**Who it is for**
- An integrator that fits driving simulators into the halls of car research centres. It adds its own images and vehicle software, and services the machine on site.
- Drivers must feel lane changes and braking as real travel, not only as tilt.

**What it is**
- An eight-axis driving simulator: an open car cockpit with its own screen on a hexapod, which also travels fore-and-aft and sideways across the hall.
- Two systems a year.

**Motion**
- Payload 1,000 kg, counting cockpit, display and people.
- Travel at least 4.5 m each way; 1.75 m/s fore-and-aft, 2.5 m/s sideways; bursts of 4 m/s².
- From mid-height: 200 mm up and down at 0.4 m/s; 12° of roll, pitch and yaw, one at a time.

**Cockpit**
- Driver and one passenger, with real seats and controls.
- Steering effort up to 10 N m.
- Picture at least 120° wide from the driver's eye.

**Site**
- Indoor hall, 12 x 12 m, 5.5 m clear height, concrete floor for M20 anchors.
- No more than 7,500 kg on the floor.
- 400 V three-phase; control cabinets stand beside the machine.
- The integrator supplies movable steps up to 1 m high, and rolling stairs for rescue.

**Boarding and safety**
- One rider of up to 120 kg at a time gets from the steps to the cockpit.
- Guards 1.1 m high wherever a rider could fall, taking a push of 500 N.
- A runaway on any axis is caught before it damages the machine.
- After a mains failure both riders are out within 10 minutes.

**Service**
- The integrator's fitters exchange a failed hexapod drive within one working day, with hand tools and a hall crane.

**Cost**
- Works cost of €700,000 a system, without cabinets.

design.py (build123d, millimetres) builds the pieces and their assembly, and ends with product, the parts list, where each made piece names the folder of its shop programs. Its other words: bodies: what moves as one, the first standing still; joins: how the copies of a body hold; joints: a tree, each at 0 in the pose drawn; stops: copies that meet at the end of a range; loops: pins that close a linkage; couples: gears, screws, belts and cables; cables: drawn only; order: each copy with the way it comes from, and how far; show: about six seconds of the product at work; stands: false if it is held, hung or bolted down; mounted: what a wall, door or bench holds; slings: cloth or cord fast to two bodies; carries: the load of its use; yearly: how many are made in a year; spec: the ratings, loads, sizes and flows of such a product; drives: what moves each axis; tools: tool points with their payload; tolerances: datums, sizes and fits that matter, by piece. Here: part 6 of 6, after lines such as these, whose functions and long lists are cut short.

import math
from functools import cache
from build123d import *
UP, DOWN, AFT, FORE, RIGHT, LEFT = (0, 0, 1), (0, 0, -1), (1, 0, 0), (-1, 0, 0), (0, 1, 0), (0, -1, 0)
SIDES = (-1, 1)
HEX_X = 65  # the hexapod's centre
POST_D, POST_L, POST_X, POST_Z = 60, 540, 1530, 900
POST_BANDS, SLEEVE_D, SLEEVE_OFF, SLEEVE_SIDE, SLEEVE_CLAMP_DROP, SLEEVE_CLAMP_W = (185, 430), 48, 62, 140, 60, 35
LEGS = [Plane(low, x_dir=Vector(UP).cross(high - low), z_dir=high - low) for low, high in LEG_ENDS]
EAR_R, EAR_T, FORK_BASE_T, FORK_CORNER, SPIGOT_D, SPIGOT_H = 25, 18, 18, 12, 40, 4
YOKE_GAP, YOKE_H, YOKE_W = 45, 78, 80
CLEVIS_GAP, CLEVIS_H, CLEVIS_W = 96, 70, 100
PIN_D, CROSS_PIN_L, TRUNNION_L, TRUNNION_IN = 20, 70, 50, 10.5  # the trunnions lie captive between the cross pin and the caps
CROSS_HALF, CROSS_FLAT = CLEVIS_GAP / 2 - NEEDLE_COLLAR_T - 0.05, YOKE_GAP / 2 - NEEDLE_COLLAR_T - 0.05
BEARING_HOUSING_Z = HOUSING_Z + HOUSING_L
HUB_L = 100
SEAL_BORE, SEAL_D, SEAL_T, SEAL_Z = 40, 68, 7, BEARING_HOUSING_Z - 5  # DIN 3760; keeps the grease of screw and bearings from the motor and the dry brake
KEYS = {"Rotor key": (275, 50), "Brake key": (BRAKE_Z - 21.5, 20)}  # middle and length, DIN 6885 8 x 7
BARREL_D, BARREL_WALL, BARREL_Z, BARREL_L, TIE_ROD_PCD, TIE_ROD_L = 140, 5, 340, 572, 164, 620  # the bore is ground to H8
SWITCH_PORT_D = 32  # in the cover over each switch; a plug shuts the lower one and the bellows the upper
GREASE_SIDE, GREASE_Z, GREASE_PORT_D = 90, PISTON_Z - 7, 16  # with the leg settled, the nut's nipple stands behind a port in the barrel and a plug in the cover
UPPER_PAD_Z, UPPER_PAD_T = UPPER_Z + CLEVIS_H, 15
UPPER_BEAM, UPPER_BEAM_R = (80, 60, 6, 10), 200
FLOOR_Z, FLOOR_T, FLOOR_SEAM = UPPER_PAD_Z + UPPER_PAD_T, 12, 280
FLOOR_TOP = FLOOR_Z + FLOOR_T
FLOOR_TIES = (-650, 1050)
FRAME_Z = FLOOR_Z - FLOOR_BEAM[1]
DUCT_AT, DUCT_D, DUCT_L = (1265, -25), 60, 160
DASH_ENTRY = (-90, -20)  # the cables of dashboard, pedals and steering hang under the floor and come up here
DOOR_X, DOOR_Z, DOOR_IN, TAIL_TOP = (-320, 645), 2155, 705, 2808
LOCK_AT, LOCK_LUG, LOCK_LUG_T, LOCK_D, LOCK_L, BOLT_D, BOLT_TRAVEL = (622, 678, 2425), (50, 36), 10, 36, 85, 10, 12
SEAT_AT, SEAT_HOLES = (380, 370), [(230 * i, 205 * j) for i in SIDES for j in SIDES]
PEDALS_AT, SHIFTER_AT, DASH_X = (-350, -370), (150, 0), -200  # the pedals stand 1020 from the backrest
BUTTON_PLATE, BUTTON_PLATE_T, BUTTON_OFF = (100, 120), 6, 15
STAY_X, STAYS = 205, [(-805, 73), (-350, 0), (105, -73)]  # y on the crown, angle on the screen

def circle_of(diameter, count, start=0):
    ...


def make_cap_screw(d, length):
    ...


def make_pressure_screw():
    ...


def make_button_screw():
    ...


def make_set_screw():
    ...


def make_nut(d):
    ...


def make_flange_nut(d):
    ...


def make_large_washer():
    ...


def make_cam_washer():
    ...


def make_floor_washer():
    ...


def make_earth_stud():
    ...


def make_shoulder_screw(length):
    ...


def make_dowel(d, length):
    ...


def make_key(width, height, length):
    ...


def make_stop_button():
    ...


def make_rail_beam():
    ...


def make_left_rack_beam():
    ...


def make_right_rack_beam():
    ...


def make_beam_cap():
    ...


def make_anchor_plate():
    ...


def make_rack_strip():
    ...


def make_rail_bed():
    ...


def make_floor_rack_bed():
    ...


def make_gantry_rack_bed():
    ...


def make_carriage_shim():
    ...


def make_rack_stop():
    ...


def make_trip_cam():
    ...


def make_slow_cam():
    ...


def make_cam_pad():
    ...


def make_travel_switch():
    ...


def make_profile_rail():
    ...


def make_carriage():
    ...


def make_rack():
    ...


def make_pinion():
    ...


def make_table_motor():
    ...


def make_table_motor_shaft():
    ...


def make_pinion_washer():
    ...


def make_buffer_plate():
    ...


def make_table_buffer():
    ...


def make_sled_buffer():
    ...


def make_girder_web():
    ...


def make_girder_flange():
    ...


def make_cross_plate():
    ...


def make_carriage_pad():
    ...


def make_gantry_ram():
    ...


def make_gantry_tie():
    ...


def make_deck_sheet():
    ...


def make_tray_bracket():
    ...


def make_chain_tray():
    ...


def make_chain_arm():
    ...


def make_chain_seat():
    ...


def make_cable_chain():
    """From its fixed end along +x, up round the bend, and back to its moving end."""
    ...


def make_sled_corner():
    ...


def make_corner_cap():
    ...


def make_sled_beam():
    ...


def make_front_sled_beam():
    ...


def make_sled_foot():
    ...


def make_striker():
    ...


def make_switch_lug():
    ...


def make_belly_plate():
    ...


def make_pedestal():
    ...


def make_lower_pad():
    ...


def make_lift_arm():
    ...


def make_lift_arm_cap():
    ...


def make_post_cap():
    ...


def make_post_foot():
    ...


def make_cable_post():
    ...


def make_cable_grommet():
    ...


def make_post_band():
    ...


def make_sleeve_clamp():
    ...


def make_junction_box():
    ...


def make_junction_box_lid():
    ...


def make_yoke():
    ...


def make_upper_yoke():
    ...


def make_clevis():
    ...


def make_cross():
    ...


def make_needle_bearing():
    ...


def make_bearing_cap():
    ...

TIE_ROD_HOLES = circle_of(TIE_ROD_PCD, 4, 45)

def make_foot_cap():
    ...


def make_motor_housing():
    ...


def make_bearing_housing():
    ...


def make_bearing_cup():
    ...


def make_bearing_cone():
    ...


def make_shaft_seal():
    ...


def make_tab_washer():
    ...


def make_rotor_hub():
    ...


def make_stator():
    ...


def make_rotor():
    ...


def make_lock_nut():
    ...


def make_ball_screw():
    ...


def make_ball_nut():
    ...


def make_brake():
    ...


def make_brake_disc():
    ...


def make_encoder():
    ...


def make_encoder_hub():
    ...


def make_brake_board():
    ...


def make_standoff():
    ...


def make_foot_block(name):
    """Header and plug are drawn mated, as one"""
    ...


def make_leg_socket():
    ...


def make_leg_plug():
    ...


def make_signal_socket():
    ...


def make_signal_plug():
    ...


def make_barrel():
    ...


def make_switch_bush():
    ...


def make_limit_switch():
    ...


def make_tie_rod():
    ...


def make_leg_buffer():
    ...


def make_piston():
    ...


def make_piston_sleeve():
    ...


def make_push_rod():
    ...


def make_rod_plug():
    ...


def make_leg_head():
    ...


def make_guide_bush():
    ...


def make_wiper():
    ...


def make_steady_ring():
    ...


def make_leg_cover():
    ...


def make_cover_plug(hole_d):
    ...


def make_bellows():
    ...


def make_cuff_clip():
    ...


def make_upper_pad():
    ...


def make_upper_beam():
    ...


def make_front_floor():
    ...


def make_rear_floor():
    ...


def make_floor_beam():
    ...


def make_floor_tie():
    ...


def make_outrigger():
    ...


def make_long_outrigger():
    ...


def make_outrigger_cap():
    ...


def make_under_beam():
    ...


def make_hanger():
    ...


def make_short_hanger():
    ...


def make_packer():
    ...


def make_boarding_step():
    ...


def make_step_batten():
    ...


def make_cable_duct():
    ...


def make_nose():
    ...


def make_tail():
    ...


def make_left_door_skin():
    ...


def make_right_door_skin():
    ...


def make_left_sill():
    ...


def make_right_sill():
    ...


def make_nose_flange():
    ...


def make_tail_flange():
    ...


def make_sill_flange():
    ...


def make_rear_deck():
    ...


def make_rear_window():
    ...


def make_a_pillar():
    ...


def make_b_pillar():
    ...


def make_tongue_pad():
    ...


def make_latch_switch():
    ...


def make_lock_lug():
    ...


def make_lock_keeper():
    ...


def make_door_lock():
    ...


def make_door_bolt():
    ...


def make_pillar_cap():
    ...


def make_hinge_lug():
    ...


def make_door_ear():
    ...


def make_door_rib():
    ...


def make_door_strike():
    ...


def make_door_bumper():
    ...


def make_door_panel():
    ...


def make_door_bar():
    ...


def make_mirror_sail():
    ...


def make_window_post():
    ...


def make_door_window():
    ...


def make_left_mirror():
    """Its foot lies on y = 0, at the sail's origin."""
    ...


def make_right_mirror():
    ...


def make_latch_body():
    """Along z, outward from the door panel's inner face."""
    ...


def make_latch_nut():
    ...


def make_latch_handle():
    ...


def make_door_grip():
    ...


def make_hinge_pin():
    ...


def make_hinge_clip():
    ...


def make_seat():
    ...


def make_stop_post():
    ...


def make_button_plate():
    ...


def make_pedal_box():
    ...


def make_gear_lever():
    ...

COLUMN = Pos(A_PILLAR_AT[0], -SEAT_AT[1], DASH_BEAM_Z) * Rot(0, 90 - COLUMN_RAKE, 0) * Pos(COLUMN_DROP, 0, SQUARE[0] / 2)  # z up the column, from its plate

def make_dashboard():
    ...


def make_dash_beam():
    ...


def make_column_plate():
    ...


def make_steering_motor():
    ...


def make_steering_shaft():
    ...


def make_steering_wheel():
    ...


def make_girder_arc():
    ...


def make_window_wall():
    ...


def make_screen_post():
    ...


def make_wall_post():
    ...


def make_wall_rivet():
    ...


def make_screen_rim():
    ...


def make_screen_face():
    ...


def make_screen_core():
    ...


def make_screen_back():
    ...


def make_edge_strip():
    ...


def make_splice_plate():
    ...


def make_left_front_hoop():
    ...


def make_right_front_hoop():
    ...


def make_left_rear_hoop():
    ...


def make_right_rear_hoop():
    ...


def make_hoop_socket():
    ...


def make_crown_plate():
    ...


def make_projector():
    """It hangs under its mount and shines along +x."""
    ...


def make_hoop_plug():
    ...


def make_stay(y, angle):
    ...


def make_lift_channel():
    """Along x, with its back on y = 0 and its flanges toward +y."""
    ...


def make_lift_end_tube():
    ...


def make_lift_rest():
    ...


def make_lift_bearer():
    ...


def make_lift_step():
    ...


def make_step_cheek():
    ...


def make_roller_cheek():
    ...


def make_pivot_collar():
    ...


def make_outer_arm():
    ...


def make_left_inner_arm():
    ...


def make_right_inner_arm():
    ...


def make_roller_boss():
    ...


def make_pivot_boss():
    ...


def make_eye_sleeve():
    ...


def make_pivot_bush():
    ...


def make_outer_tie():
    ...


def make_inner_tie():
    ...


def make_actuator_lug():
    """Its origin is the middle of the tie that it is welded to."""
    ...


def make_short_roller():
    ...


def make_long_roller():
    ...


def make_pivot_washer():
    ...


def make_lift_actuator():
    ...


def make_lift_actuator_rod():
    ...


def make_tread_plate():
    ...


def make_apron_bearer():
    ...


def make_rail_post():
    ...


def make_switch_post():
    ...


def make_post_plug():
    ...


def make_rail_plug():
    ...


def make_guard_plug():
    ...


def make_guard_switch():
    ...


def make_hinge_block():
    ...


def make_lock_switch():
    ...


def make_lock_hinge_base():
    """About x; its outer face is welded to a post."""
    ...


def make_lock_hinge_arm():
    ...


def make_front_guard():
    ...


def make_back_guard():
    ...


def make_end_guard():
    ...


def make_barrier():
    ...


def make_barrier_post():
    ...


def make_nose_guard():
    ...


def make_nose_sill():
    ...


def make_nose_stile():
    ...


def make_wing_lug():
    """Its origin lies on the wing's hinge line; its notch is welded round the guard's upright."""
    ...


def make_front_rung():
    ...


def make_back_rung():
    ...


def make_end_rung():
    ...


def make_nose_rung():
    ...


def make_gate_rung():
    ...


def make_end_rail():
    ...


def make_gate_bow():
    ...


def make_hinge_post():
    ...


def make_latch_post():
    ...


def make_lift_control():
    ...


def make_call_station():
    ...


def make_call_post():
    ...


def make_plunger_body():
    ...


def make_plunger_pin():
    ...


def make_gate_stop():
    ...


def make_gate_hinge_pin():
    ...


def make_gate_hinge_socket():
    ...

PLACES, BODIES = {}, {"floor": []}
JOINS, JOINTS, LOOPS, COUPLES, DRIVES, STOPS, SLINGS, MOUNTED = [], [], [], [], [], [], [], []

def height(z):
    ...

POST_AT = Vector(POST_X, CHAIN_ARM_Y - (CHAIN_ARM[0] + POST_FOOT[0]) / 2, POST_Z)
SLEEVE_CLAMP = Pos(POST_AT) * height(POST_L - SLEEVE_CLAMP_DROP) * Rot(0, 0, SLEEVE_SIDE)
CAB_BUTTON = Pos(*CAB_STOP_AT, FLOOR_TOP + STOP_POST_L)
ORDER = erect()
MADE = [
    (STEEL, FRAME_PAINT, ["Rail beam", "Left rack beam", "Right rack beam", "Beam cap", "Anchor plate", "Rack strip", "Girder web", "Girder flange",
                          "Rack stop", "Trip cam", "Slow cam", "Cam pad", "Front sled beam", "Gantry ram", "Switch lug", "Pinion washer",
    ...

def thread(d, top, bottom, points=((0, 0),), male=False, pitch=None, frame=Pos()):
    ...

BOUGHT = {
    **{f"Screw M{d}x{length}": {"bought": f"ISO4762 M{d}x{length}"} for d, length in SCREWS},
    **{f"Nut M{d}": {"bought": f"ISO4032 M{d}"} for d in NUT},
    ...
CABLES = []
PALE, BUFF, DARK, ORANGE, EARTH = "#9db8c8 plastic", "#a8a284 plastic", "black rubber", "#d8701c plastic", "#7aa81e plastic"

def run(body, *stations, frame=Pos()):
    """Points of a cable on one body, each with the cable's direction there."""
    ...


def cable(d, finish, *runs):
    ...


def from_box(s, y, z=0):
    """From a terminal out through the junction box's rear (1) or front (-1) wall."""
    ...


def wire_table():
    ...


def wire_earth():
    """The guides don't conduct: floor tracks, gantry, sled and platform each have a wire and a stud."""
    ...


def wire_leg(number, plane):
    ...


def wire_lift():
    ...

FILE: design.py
def wire_cockpit():
    mouth, duct = (SLEEVE_CLAMP * Pos(SLEEVE_OFF, 0, SLEEVE_CLAMP_W)).position, Vector(*DUCT_AT, FLOOR_TOP)
    for k, (x, y) in enumerate(circle_of(28, 4)):  # up inside the post, over its top and into the sleeve
        over = (POST_AT + mouth) / 2
        cable(13, PALE, from_box(1, 60 + 18 * k, 38),
              run("sled", ((640, -330 - 15 * k, 1050), (1, -0.7, 0)), ((1150, -440 + y, 990 + x), AFT), ((1310, -360 + y, 1040 + x), (1, 1, 0.2)), ((1405 + x, -250 + y, 950), DOWN), ((1465, -180 + y, 845 - x), (1, 1.1, 0)), (POST_AT + (x, y, 0), UP),
                  (POST_AT + (x, y, POST_L), UP), ((over.X + 2 * x, over.Y + 2 * y, POST_Z + POST_L + 75), mouth - POST_AT - (0, 0, mouth.Z - POST_Z)), (mouth + (x, y, 0), DOWN)))
    for k, finish in enumerate((BUFF, PALE)):  # the video fibres: their spare length lies in a coil, and they climb outside the post and bend wide over it
        r, y = 65 - 10 * k, -70 - 7 * k
        cable(6, finish, from_box(1, 135 + 8 * k, 40), run("sled", ((640, -395 - 7 * k, 1060), (1, -0.7, 0)), ((1150, -468 - 7 * k, 1000), AFT), ((1310, -390 - 7 * k, 1030), (1, 1, 0))),
              run("sled", ((-120, y, 170 - r), AFT), ((r - 120, y, 170), UP), ((-120, y - 7, 170 + r), FORE), ((-120 - r, y - 14, 170), DOWN), ((-120, y - 14, 170 - r), AFT),
                  ((-14 - 7 * k, -33, 210), UP), ((20 - 7 * k, -31, 430), UP), ((r, -10, POST_L + 20), UP), ((0, 30, POST_L + 30 + r), FORE), ((-r, 55, POST_L + 35), DOWN), frame=Pos(POST_AT) * Rot(0, 0, 45)),
              run("sled", (mouth, DOWN)))
    # The sleeve hangs 1790 long between its clamps, which no mix of strokes draws further apart than 1510
    cable(SLEEVE_D, "#6f9cc4 plastic", run("sled", (mouth, DOWN), (mouth - (0, 0, 50), DOWN), ((1545, -330, 1185), (0.15, -1, -0.1)), ((1590, -690, 1430), UP)),
          run("platform", ((1450, -400, 1660), (-0.5, 1, 0.35)), (duct - (0, 0, DUCT_L + FLOOR_T + 20), UP), (duct, UP)))
    low, motor = FLOOR_TOP + 20, (COLUMN * Pos(0, 55, -180)).position
    for k, (end, way) in enumerate((((CAB_BUTTON * Pos(BUTTON_OFF + 34, 0, 30)).position, FORE), ((SHIFTER_AT[0], -52, low + 20), RIGHT))):
        lane = -100 - 9 * k
        cable(8, DARK, run("platform", (duct + (-10, 18 - 9 * k, 0), UP), ((1130, lane, low + 30), FORE), ((Vector(end).X + 170, lane, low), FORE), (end, way)))
    for k, ends in enumerate(([((DASH_X + 60, 0, low + 40), FORE)],
                              [((DASH_X + 40, -130, low + 20), (-1, -1, -0.3)), ((PEDALS_AT[0], PEDALS_AT[1] + 170, FLOOR_TOP + 6), LEFT)],
                              [((DASH_X + 40, -110, low + 60), (-1, -0.7, 0.3)), (motor, LEFT)])):
        y, sag = DASH_ENTRY[1] + 9 - 9 * k, 25 * k  # tied up to the floor's rear tie and to the upper frame
        cable(8, DARK, run("platform", ((DUCT_AT[0], y, FLOOR_Z - DUCT_L - 30), (-1, 0, 0.5)), ((FLOOR_TIES[1], y, FRAME_Z - 5), FORE), ((820, y, FRAME_Z - 30), (-1, 0, -0.5)), ((620, y, 1780 + sag), FORE),
                           ((HEX_X + UPPER_BEAM_R, y, UPPER_PAD_Z - UPPER_BEAM[1] - 5), FORE), ((20, y - 60, 1750 + sag), FORE), ((DASH_ENTRY[0], y, FLOOR_Z), UP), *ends))
    for s, switch, lock in zip(SIDES, PLACES["Latch switch"], PLACES["Door lock"]):  # door switch, door lock and belt switch
        end, start = (switch * height(9)).position, run("platform", (duct + (0, 14 * s, 0), UP), ((1130, 60 * s, low + 40), FORE))
        cable(5, DARK, start, run("platform", ((820, 560 * s, low), (-0.3, s, 0)), ((705, 645 * s, low + 230), UP), (end + (28, 14 * s, -50), UP), (end, (0, -s, 0))))
        cable(6, DARK, start, run("platform", ((800, 545 * s, low), (-0.5, s, 0)), ((650, 630 * s, low), (-1, s, 0.3)), ((lock * height(-LOCK_L)).position, UP)))
        cable(5, DARK, start, run("platform", ((SEAT_AT[0] + 170, s * (SEAT_AT[1] - 200), low + 10), FORE)))
    for k, projector in enumerate(PLACES["Projector"]):
        lane = Vector(0, 11 * k, 0)
        cable(10, DARK, run("platform", (duct + lane + (10, -11, 0), UP), (lane + (900, -140, TAIL_TOP), UP), (lane + (1040, -430, 3200), (-0.45, 0, 1)), (lane + (800, -405, 3610), (-1, 0, 0.6))),
              run("platform", ((-170, 0, -100), (1, 0, 0.5)), ((-104, 0, -90), AFT), frame=projector))


wire_table()
wire_earth()
for leg_number, leg_plane in enumerate(LEGS, 1):
    wire_leg(leg_number, leg_plane)
wire_lift()
wire_cockpit()


def placed(name, piece):
    return [place * piece for place in PLACES[name]]


if __name__ == "__main__":
    assembly = Compound(children=[
        *placed("Rail beam", make_rail_beam()),  # Rail beam
        *placed("Beam cap", make_beam_cap()),  # Beam cap
        *placed("Anchor plate", make_anchor_plate()),  # Anchor plate
        *placed("Rack strip", make_rack_strip()),  # Rack strip
        *placed("Rail bed", make_rail_bed()),  # Rail bed
        *placed("Floor rack bed", make_floor_rack_bed()),  # Floor rack bed
        *placed("Gantry rack bed", make_gantry_rack_bed()),  # Gantry rack bed
        *placed("Carriage shim", make_carriage_shim()),  # Carriage shim
        *placed("Profile rail", make_profile_rail()),  # Profile rail
        *placed("Screw M12x45", make_cap_screw(12, 45)),  # Screw M12x45
        *placed("Screw M12x40", make_cap_screw(12, 40)),  # Screw M12x40
        *placed("Rack", make_rack()),  # Rack
        *placed("Screw M8x50", make_cap_screw(8, 50)),  # Screw M8x50
        *placed("Rack stop", make_rack_stop()),  # Rack stop
        *placed("Screw M8x60", make_cap_screw(8, 60)),  # Screw M8x60
        *placed("Pressure screw", make_pressure_screw()),  # Pressure screw
        *placed("Nut M12", make_nut(12)),  # Nut M12
        *placed("Cam pad", make_cam_pad()),  # Cam pad
        *placed("Cam washer", make_cam_washer()),  # Cam washer
        *placed("Gantry carriage", make_carriage()),  # Gantry carriage
        *placed("Trip cam", make_trip_cam()),  # Trip cam
        *placed("Slow cam", make_slow_cam()),  # Slow cam
        *placed("Chain seat", make_chain_seat()),  # Chain seat
        *placed("Chain tray", make_chain_tray()),  # Chain tray
        *placed("Right rack beam", make_right_rack_beam()),  # Right rack beam
        *placed("Left rack beam", make_left_rack_beam()),  # Left rack beam
        *placed("Girder web", make_girder_web()),  # Girder web
        *placed("Girder flange", make_girder_flange()),  # Girder flange
        *placed("Cross plate", make_cross_plate()),  # Cross plate
        *placed("Carriage pad", make_carriage_pad()),  # Carriage pad
        *placed("Gantry ram", make_gantry_ram()),  # Gantry ram
        *placed("Striker", make_striker()),  # Striker
        *placed("Gantry tie", make_gantry_tie()),  # Gantry tie
        *placed("Tray bracket", make_tray_bracket()),  # Tray bracket
        *placed("Chain arm", make_chain_arm()),  # Chain arm
        *placed("Travel switch", make_travel_switch()),  # Travel switch
        *placed("Slow switch", make_travel_switch()),  # Slow switch
        *placed("Table motor", make_table_motor()),  # Table motor
        *placed("Table motor shaft", make_table_motor_shaft()),  # Table motor shaft
        *placed("Pinion", make_pinion()),  # Pinion
        *placed("Pinion washer", make_pinion_washer()),  # Pinion washer
        *placed("Screw M20x40", make_cap_screw(20, 40)),  # Screw M20x40
        *placed("Screw M12x30", make_cap_screw(12, 30)),  # Screw M12x30
        *placed("Deck sheet", make_deck_sheet()),  # Deck sheet
        *placed("Screw M6x16", make_cap_screw(6, 16)),  # Screw M6x16
        *placed("Buffer plate", make_buffer_plate()),  # Buffer plate
        *placed("Table buffer", make_table_buffer()),  # Table buffer
        *placed("Sled buffer", make_sled_buffer()),  # Sled buffer
        *placed("Screw M16x60", make_cap_screw(16, 60)),  # Screw M16x60
        *placed("Cable chain", make_cable_chain()),  # Cable chain
        *placed("Screw M6x25", make_cap_screw(6, 25)),  # Screw M6x25
        *placed("Earth stud", make_earth_stud()),  # Earth stud
        *placed("Belly plate", make_belly_plate()),  # Belly plate
        *placed("Sled beam", make_sled_beam()),  # Sled beam
        *placed("Front sled beam", make_front_sled_beam()),  # Front sled beam
        *placed("Sled corner", make_sled_corner()),  # Sled corner
        *placed("Corner cap", make_corner_cap()),  # Corner cap
        *placed("Sled foot", make_sled_foot()),  # Sled foot
        *placed("Pedestal", make_pedestal()),  # Pedestal
        *placed("Lower pad", make_lower_pad()),  # Lower pad
        *placed("Cable post", make_cable_post()),  # Cable post
        *placed("Post foot", make_post_foot()),  # Post foot
        *placed("Lift arm cap", make_lift_arm_cap()),  # Lift arm cap
        *placed("Switch lug", make_switch_lug()),  # Switch lug
        *placed("Lift arm", make_lift_arm()),  # Lift arm
        *placed("Cable grommet", make_cable_grommet()),  # Cable grommet
        *placed("Post band", make_post_band()),  # Post band
        *placed("Sleeve clamp", make_sleeve_clamp()),  # Sleeve clamp
        *placed("Sled carriage", make_carriage()),  # Sled carriage
        *placed("Screw M10x30", make_cap_screw(10, 30)),  # Screw M10x30
        *placed("Junction box", make_junction_box()),  # Junction box
        *placed("Screw M8x16", make_cap_screw(8, 16)),  # Screw M8x16
        *placed("Junction box lid", make_junction_box_lid()),  # Junction box lid
        *placed("Screw M6x10", make_cap_screw(6, 10)),  # Screw M6x10
        *placed("Lift end tube", make_lift_end_tube()),  # Lift end tube
        *placed("Lift channel", make_lift_channel()),  # Lift channel
        *placed("Lift bearer", make_lift_bearer()),  # Lift bearer
        *placed("Lift rest", make_lift_rest()),  # Lift rest
        *placed("Lift step", make_lift_step()),  # Lift step
        *placed("Step cheek", make_step_cheek()),  # Step cheek
        *placed("Tread plate", make_tread_plate()),  # Tread plate
        *placed("Hinge post", make_hinge_post()),  # Hinge post
        *placed("Latch post", make_latch_post()),  # Latch post
        *placed("Gate stop", make_gate_stop()),  # Gate stop
        *placed("Guard switch", make_guard_switch()),  # Guard switch
        *placed("Lift control", make_lift_control()),  # Lift control
        *placed("Call post", make_call_post()),  # Call post
        *placed("Post cap", make_post_cap()),  # Post cap
        *placed("Call station", make_call_station()),  # Call station
        *placed("Apron bearer", make_apron_bearer()),  # Apron bearer
        *placed("Roller cheek", make_roller_cheek()),  # Roller cheek
        *placed("Pivot collar", make_pivot_collar()),  # Pivot collar
        *placed("Rail post", make_rail_post()),  # Rail post
        *placed("Switch post", make_switch_post()),  # Switch post
        *placed("Post plug", make_post_plug()),  # Post plug
        *placed("Hinge block", make_hinge_block()),  # Hinge block
        *placed("End rail", make_end_rail()),  # End rail
        *placed("Nose sill", make_nose_sill()),  # Nose sill
        *placed("Nose stile", make_nose_stile()),  # Nose stile
        *placed("Nose rung", make_nose_rung()),  # Nose rung
        *placed("Nose guard", make_nose_guard()),  # Nose guard
        *placed("Rail plug", make_rail_plug()),  # Rail plug
        *placed("Guard plug", make_guard_plug()),  # Guard plug
        *placed("Wing lug", make_wing_lug()),  # Wing lug
        *placed("Barrier post", make_barrier_post()),  # Barrier post
        *placed("Barrier", make_barrier()),  # Barrier
        *placed("Lock switch", make_lock_switch()),  # Lock switch
        *placed("Front guard", make_front_guard()),  # Front guard
        *placed("Front rung", make_front_rung()),  # Front rung
        *placed("Lock hinge base", make_lock_hinge_base()),  # Lock hinge base
        *placed("Lock hinge arm", make_lock_hinge_arm()),  # Lock hinge arm
        *placed("Back guard", make_back_guard()),  # Back guard
        *placed("Back rung", make_back_rung()),  # Back rung
        *placed("End guard", make_end_guard()),  # End guard
        *placed("End rung", make_end_rung()),  # End rung
        *placed("Gate rung", make_gate_rung()),  # Gate rung
        *placed("Gate bow", make_gate_bow()),  # Gate bow
        *placed("Gate hinge pin", make_gate_hinge_pin()),  # Gate hinge pin
        *placed("Gate hinge socket", make_gate_hinge_socket()),  # Gate hinge socket
        *placed("Plunger body", make_plunger_body()),  # Plunger body
        *placed("Plunger pin", make_plunger_pin()),  # Plunger pin
        *placed("Stop button", make_stop_button()),  # Stop button
        *placed("Stop post", make_stop_post()),  # Stop post
        *placed("Button plate", make_button_plate()),  # Button plate
        *placed("Screw M6x12", make_cap_screw(6, 12)),  # Screw M6x12
        *placed("Short roller", make_short_roller()),  # Short roller
        *placed("Long roller", make_long_roller()),  # Long roller
        *placed("Outer tie", make_outer_tie()),  # Outer tie
        *placed("Actuator lug", make_actuator_lug()),  # Actuator lug
        *placed("Outer arm", make_outer_arm()),  # Outer arm
        *placed("Pivot bush", make_pivot_bush()),  # Pivot bush
        *placed("Roller boss", make_roller_boss()),  # Roller boss
        *placed("Pivot boss", make_pivot_boss()),  # Pivot boss
        *placed("Inner tie", make_inner_tie()),  # Inner tie
        *placed("Right inner arm", make_right_inner_arm()),  # Right inner arm
        *placed("Left inner arm", make_left_inner_arm()),  # Left inner arm
        *placed("Lift actuator", make_lift_actuator()),  # Lift actuator
        *placed("Lift actuator rod", make_lift_actuator_rod()),  # Lift actuator rod
        *placed("Eye sleeve", make_eye_sleeve()),  # Eye sleeve
        *placed("Screw M12x80", make_cap_screw(12, 80)),  # Screw M12x80
        *placed("Flange nut M12", make_flange_nut(12)),  # Flange nut M12
        *placed("Pivot washer", make_pivot_washer()),  # Pivot washer
        *placed("Shoulder screw 45", make_shoulder_screw(45)),  # Shoulder screw 45
        *placed("Shoulder screw 35", make_shoulder_screw(35)),  # Shoulder screw 35
        *placed("Shoulder screw 60", make_shoulder_screw(60)),  # Shoulder screw 60
        *placed("Shoulder screw 55", make_shoulder_screw(55)),  # Shoulder screw 55
        *placed("Shoulder screw 80", make_shoulder_screw(80)),  # Shoulder screw 80
        *placed("Screw M8x40", make_cap_screw(8, 40)),  # Screw M8x40
        *placed("Bearing housing", make_bearing_housing()),  # Bearing housing
        *placed("Bearing cup", make_bearing_cup()),  # Bearing cup
        *placed("Bearing cone", make_bearing_cone()),  # Bearing cone
        *placed("Leg buffer", make_leg_buffer()),  # Leg buffer
        *placed("Shaft seal", make_shaft_seal()),  # Shaft seal
        *placed("Ball screw", make_ball_screw()),  # Ball screw
        *placed("Ball nut", make_ball_nut()),  # Ball nut
        *placed("Steady ring", make_steady_ring()),  # Steady ring
        *placed("Large washer", make_large_washer()),  # Large washer
        *placed("Floor washer", make_floor_washer()),  # Floor washer
        *placed("Screw M8x25", make_cap_screw(8, 25)),  # Screw M8x25
        *placed("Piston", make_piston()),  # Piston
        *placed("Push rod", make_push_rod()),  # Push rod
        *placed("Rod plug", make_rod_plug()),  # Rod plug
        *placed("Piston sleeve", make_piston_sleeve()),  # Piston sleeve
        *placed("Rotor key", make_key(8, 7, KEYS["Rotor key"][1])),  # Rotor key
        *placed("Rotor hub", make_rotor_hub()),  # Rotor hub
        *placed("Rotor", make_rotor()),  # Rotor
        *placed("Lock nut", make_lock_nut()),  # Lock nut
        *placed("Tab washer", make_tab_washer()),  # Tab washer
        *placed("Brake key", make_key(8, 7, KEYS["Brake key"][1])),  # Brake key
        *placed("Motor housing", make_motor_housing()),  # Motor housing
        *placed("Stator", make_stator()),  # Stator
        *placed("Screw M8x35", make_cap_screw(8, 35)),  # Screw M8x35
        *placed("Brake", make_brake()),  # Brake
        *placed("Brake disc", make_brake_disc()),  # Brake disc
        *placed("Screw M6x75", make_cap_screw(6, 75)),  # Screw M6x75
        *placed("Encoder", make_encoder()),  # Encoder
        *placed("Encoder hub", make_encoder_hub()),  # Encoder hub
        *placed("Screw M3x8", make_cap_screw(3, 8)),  # Screw M3x8
        *placed("Foot cap", make_foot_cap()),  # Foot cap
        *placed("Leg socket", make_leg_socket()),  # Leg socket
        *placed("Signal socket", make_signal_socket()),  # Signal socket
        *placed("Standoff", make_standoff()),  # Standoff
        *placed("Brake board", make_brake_board()),  # Brake board
        *placed("Screw M3x5", make_cap_screw(3, 5)),  # Screw M3x5
        *placed("Barrel", make_barrel()),  # Barrel
        *placed("Limit switch", make_limit_switch()),  # Limit switch
        *placed("Leg head", make_leg_head()),  # Leg head
        *placed("Guide bush", make_guide_bush()),  # Guide bush
        *placed("Wiper", make_wiper()),  # Wiper
        *placed("Tie rod", make_tie_rod()),  # Tie rod
        *placed("Nut M10", make_nut(10)),  # Nut M10
        *placed("Leg cover", make_leg_cover()),  # Leg cover
        *placed("Cover plug", make_cover_plug(GREASE_PORT_D)),  # Cover plug
        *placed("Port plug", make_cover_plug(SWITCH_PORT_D)),  # Port plug
        *placed("Switch bush", make_switch_bush()),  # Switch bush
        *placed("Stator connector", make_foot_block("Stator connector")),  # Stator connector
        *placed("Sensor connector", make_foot_block("Sensor connector")),  # Sensor connector
        *placed("Cover screw", make_button_screw()),  # Cover screw
        *placed("Bellows", make_bellows()),  # Bellows
        *placed("Cuff clip", make_cuff_clip()),  # Cuff clip
        *placed("Yoke", make_yoke()),  # Yoke
        *placed("Upper yoke", make_upper_yoke()),  # Upper yoke
        *placed("Needle bearing", make_needle_bearing()),  # Needle bearing
        *placed("Cross", make_cross()),  # Cross
        *placed("Cross pin", make_dowel(PIN_D, CROSS_PIN_L)),  # Cross pin
        *placed("Bearing cap", make_bearing_cap()),  # Bearing cap
        *placed("Clevis", make_clevis()),  # Clevis
        *placed("Trunnion", make_dowel(PIN_D, TRUNNION_L)),  # Trunnion
        *placed("Leg plug", make_leg_plug()),  # Leg plug
        *placed("Signal plug", make_signal_plug()),  # Signal plug
        *placed("Screw M10x35", make_cap_screw(10, 35)),  # Screw M10x35
        *placed("Upper pad", make_upper_pad()),  # Upper pad
        *placed("Upper beam", make_upper_beam()),  # Upper beam
        *placed("Front floor", make_front_floor()),  # Front floor
        *placed("Rear floor", make_rear_floor()),  # Rear floor
        *placed("Floor beam", make_floor_beam()),  # Floor beam
        *placed("Floor tie", make_floor_tie()),  # Floor tie
        *placed("Cable duct", make_cable_duct()),  # Cable duct
        *placed("Hoop socket", make_hoop_socket()),  # Hoop socket
        *placed("A pillar", make_a_pillar()),  # A pillar
        *placed("Dash beam", make_dash_beam()),  # Dash beam
        *placed("Column plate", make_column_plate()),  # Column plate
        *placed("B pillar", make_b_pillar()),  # B pillar
        *placed("Pillar cap", make_pillar_cap()),  # Pillar cap
        *placed("Door strike", make_door_strike()),  # Door strike
        *placed("Door bumper", make_door_bumper()),  # Door bumper
        *placed("Latch switch", make_latch_switch()),  # Latch switch
        *placed("Tongue pad", make_tongue_pad()),  # Tongue pad
        *placed("Lock lug", make_lock_lug()),  # Lock lug
        *placed("Lock keeper", make_lock_keeper()),  # Lock keeper
        *placed("Door lock", make_door_lock()),  # Door lock
        *placed("Door bolt", make_door_bolt()),  # Door bolt
        *placed("Latch nut", make_latch_nut()),  # Latch nut
        *placed("Hinge lug", make_hinge_lug()),  # Hinge lug
        *placed("Hinge pin", make_hinge_pin()),  # Hinge pin
        *placed("Hinge clip", make_hinge_clip()),  # Hinge clip
        *placed("Packer", make_packer()),  # Packer
        *placed("Short hanger", make_short_hanger()),  # Short hanger
        *placed("Outrigger", make_outrigger()),  # Outrigger
        *placed("Long outrigger", make_long_outrigger()),  # Long outrigger
        *placed("Outrigger cap", make_outrigger_cap()),  # Outrigger cap
        *placed("Hanger", make_hanger()),  # Hanger
        *placed("Under beam", make_under_beam()),  # Under beam
        *placed("Girder arc", make_girder_arc()),  # Girder arc
        *placed("Window wall", make_window_wall()),  # Window wall
        *placed("Screen post", make_screen_post()),  # Screen post
        *placed("Wall post", make_wall_post()),  # Wall post
        *placed("Wall rivet", make_wall_rivet()),  # Wall rivet

        *placed("Dashboard", make_dashboard()),  # Dashboard
        *placed("Screw M8x20", make_cap_screw(8, 20)),  # Screw M8x20
        *placed("Pedal box", make_pedal_box()),  # Pedal box
        *placed("Gear lever", make_gear_lever()),  # Gear lever
        *placed("Seat", make_seat()),  # Seat
        *placed("Steering motor", make_steering_motor()),  # Steering motor
        *placed("Steering shaft", make_steering_shaft()),  # Steering shaft
        *placed("Steering wheel", make_steering_wheel()),  # Steering wheel
        *placed("Nose", make_nose()),  # Nose
        *placed("Nose flange", make_nose_flange()),  # Nose flange
        *placed("Screw M6x20", make_cap_screw(6, 20)),  # Screw M6x20
        *placed("Left sill", make_left_sill()),  # Left sill
        *placed("Sill flange", make_sill_flange()),  # Sill flange
        *placed("Right sill", make_right_sill()),  # Right sill
        *placed("Tail", make_tail()),  # Tail
        *placed("Tail flange", make_tail_flange()),  # Tail flange
        *placed("Rear deck", make_rear_deck()),  # Rear deck
        *placed("Window post", make_window_post()),  # Window post
        *placed("Screw M6x50", make_cap_screw(6, 50)),  # Screw M6x50
        *placed("Rear window", make_rear_window()),  # Rear window
        *placed("Boarding step", make_boarding_step()),  # Boarding step
        *placed("Step batten", make_step_batten()),  # Step batten
        *placed("Door panel", make_door_panel()),  # Door panel
        *placed("Door ear", make_door_ear()),  # Door ear
        *placed("Door rib", make_door_rib()),  # Door rib
        *placed("Door bar", make_door_bar()),  # Door bar
        *placed("Left door skin", make_left_door_skin()),  # Left door skin
        *placed("Mirror sail", make_mirror_sail()),  # Mirror sail
        *placed("Left mirror", make_left_mirror()),  # Left mirror
        *placed("Screw M6x30", make_cap_screw(6, 30)),  # Screw M6x30
        *placed("Door window", make_door_window()),  # Door window
        *placed("Latch body", make_latch_body()),  # Latch body
        *placed("Latch handle", make_latch_handle()),  # Latch handle
        *placed("Door grip", make_door_grip()),  # Door grip
        *placed("Gate switch", make_travel_switch()),  # Gate switch
        *placed("Right door skin", make_right_door_skin()),  # Right door skin
        *placed("Right mirror", make_right_mirror()),  # Right mirror
        *placed("Screen back", make_screen_back()),  # Screen back
        *placed("Screen core", make_screen_core()),  # Screen core
        *placed("Screen rim", make_screen_rim()),  # Screen rim
        *placed("Screen face", make_screen_face()),  # Screen face
        *placed("Edge strip", make_edge_strip()),  # Edge strip
        *placed("Splice plate", make_splice_plate()),  # Splice plate
        *placed("Crown plate", make_crown_plate()),  # Crown plate
        *placed("Left front hoop", make_left_front_hoop()),  # Left front hoop
        *placed("Right front hoop", make_right_front_hoop()),  # Right front hoop
        *placed("Left rear hoop", make_left_rear_hoop()),  # Left rear hoop
        *placed("Right rear hoop", make_right_rear_hoop()),  # Right rear hoop
        *placed("Hoop plug", make_hoop_plug()),  # Hoop plug
        *placed("Set screw", make_set_screw()),  # Set screw
        *placed("Projector", make_projector()),  # Projector
        *placed("Side stay", make_stay(*STAYS[0])),  # Side stay
        *placed("Middle stay", make_stay(*STAYS[1])),  # Middle stay
    ])


PIECES = {**{name: {"folder": name.lower().replace(" ", "_"), "material": material, "finish": finish} for material, finish, names in MADE for name in names}, **BOUGHT}
PIECES["Bearing housing"]["threads"] = thread(10, BARREL_Z - BEARING_HOUSING_Z, 0, TIE_ROD_HOLES)


def legs_at(*strokes):
    return {f"leg {number}.slide": stroke for number, stroke in enumerate(strokes, 1)}


product = {
    "name": "Eight-axis hexapod driving simulator",
    "yearly": 2,
    "pieces": PIECES,
    "bodies": BODIES,
    "joins": JOINS,
    "joints": JOINTS,
    "stops": STOPS,
    "loops": LOOPS,
    "couples": COUPLES,
    "drives": DRIVES,
    "slings": SLINGS,
    # The drive cabinets stand off the machine and are left out; all cables come from them through the two chains.
    # Each circuit has its breaker there, the 230 V one with a 30 mA residual-current device; the braking resistors stand there too.
    # 400 V three-phase, 160 A: twelve servo drives and a spare. Table motors 24 A, 56 A at peak (4 x 6 mm2); leg motors 10 A, 22 A at peak (4 x 2.5 mm2, M23 plugs of 30 A).
    #   The gantry's four motors are wired straight from the X chain, the sled's two and the legs through the junction box.
    # 24 V, 40 A, from the cabinet's supply: table brakes (in the motor cables), leg brakes (1.7 A each, from a 3 A fuse terminal in the junction box,
    #   switched by the brake board in the leg's foot), encoders and limit switches (signal cables, to each drive and the safety controller),
    #   lift actuator (12 A, reversing contactor), door locks (0.4 A each, from safe outputs, through the sleeve), pedals, gear lever and dashboard (field bus).
    #   A leg's M17 plug uses 15 poles: 24 V and 0 V for the brake and for the sensors, two releases, read-back, encoder (4), thermistor (2), limit switches (2).
    # 230 V, 10 A, up the post and the sleeve: steering servo with its own drive, and three projectors with their video lines.
    # Stop circuit, 24 V in two channels, to the inputs of a safety controller that is independent of the motion controller.
    #   The stop buttons (cockpit, lift control, nose guard, attendant's post, and the operator's desk outside the hall), the legs' limit switches and the table's
    #   travel switches brake all drives, then cut their torque and the lift's supply and let the brakes close. Each channel breaks one end of each leg brake;
    #   both are read back before a run.
    #   Slow zones: over the slow cams each table axis must stay under a braking curve of 5 m/s2 to the end of its travel; so must each leg, by its
    #   safety encoder, over the last 25 of its stroke. If one is faster, all stop.
    #   Speed limit: all stop too if the gantry passes 2.1 m/s anywhere on its travel; its buffers can't take the 3.35 m/s that its motors could reach.
    #   Workspace monitor: from the six safety encoders it works out the pose in which the legs would come to rest if braked now, and stops all before
    #   the cockpit's turn from its level pose passes 18 degrees, less 1 for each 35 that it stands off centre. Within that the frame clears legs and lift by 50.
    #   Motion needs both doors latched and bolted, the belt buckles, the gate switch, both guard switches (all folded) and the lift actuator's lower end switch.
    #   The lift runs only while a button is held, on its deck or at the attendant's post (whose key chooses which), with the legs settled, the gate shut, the doors bolted
    #   and all six lock switches made: both guards, both wings and both barriers stand and are locked. It carries one person. The attendant sends and calls it
    #   from the floor, and folds its guards when it is down.
    #   The left door's bolt is drawn only with the legs settled and braked and the lift on its upper end switch; the right door's only by the service key.
    #   Racks, pinions and scissors run open: the hall is cleared before a run, and its door switch lies in the same circuit.
    # Rescue: a leg's brake opens only while its drive holds it. A 10 kVA uninterruptible supply carries the leg drives, the controllers and the 24 V for 30 minutes:
    #   with the mains dead, the six legs settle in step at 25 mm/s, each in proportion to its stroke, so that the tilt only lessens; lift and door then work as always.
    #   A dead drive's cables are plugged over to a spare in the cabinet. If a leg itself is dead, its brake stays shut and the other five run to its stroke,
    #   which leaves the cockpit level; the service key then frees the right door, and the riders leave by the hall's rolling stairs.
    # Earth: each motor cable has its earth core, in the legs to a stud; the sled's stud feeds the junction box and, through the sleeve, the platform's.
    "cables": CABLES,
    "tools": [{"on": "Front floor-1", "at": [HEX_X, 0, FLOOR_TOP], "payload_kg": 1000}],
    "carries": [{"on": [copy], "newtons": 1200} for copy in ("Seat-1", "Boarding step-1", "Tread plate-1")],
    "order": ORDER,
    "show": [
        {"move": legs_at(190, 190, 190, 190, 190, 190), "seconds": 1},
        {"move": {"table x": -1000, **legs_at(130, 130, 130, 320, 320, 130)}, "seconds": 1},
        {"move": {"table y": -1400, "steering": 120, **legs_at(290, 100, 100, 180, 205, 290)}, "seconds": 1.1},
        {"move": {"table y": 1200, "steering": -120, **legs_at(100, 290, 290, 205, 180, 100)}, "seconds": 1.5},
        {"move": {"table x": 900, "table y": 0, "steering": 0, **legs_at(255, 255, 255, 70, 70, 255)}, "seconds": 1.4},
        {"move": {"table x": 0, **legs_at(0, 0, 0, 0, 0, 0)}, "seconds": 1},
    ],
    "tolerances": {
        "Bearing housing": {"general": "ISO 2768-mK", "features": [{"at": [31, 0, z], "size": "H7", "ra": 0.8} for z in (10, 40)]},
        "Rotor hub": {"general": "ISO 2768-mK", "features": [{"at": [SEAL_BORE / 2, 0, HUB_L - 5], "size": "h9", "ra": 0.8}]},
        **{name: {"general": "ISO 2768-mK", "features": [*[{"at": [0, s * (gap + EAR_T) / 2, 0], "size": "H6", "ra": 0.8} for s in SIDES],
                                                         *[{"at": [16, s * gap / 2, 0], "place": 0.02} for s in SIDES]]} for name, gap in (("Yoke", YOKE_GAP), ("Upper yoke", YOKE_GAP), ("Clevis", CLEVIS_GAP))},
        # The thrust faces of forks and crosses leave each universal joint 0.1 of end play
        "Cross": {"general": "ISO 2768-mK", "features": [{"at": at, "place": 0.03} for s in SIDES for at in ([14, s * CROSS_FLAT, 0], [14, 0, s * CROSS_HALF])]},
    },
    "stands": False,
    "mounted": MOUNTED,  # anchored and grouted to the hall's floor
    "spec": {"grams": 6000000, "volts": 400},
}
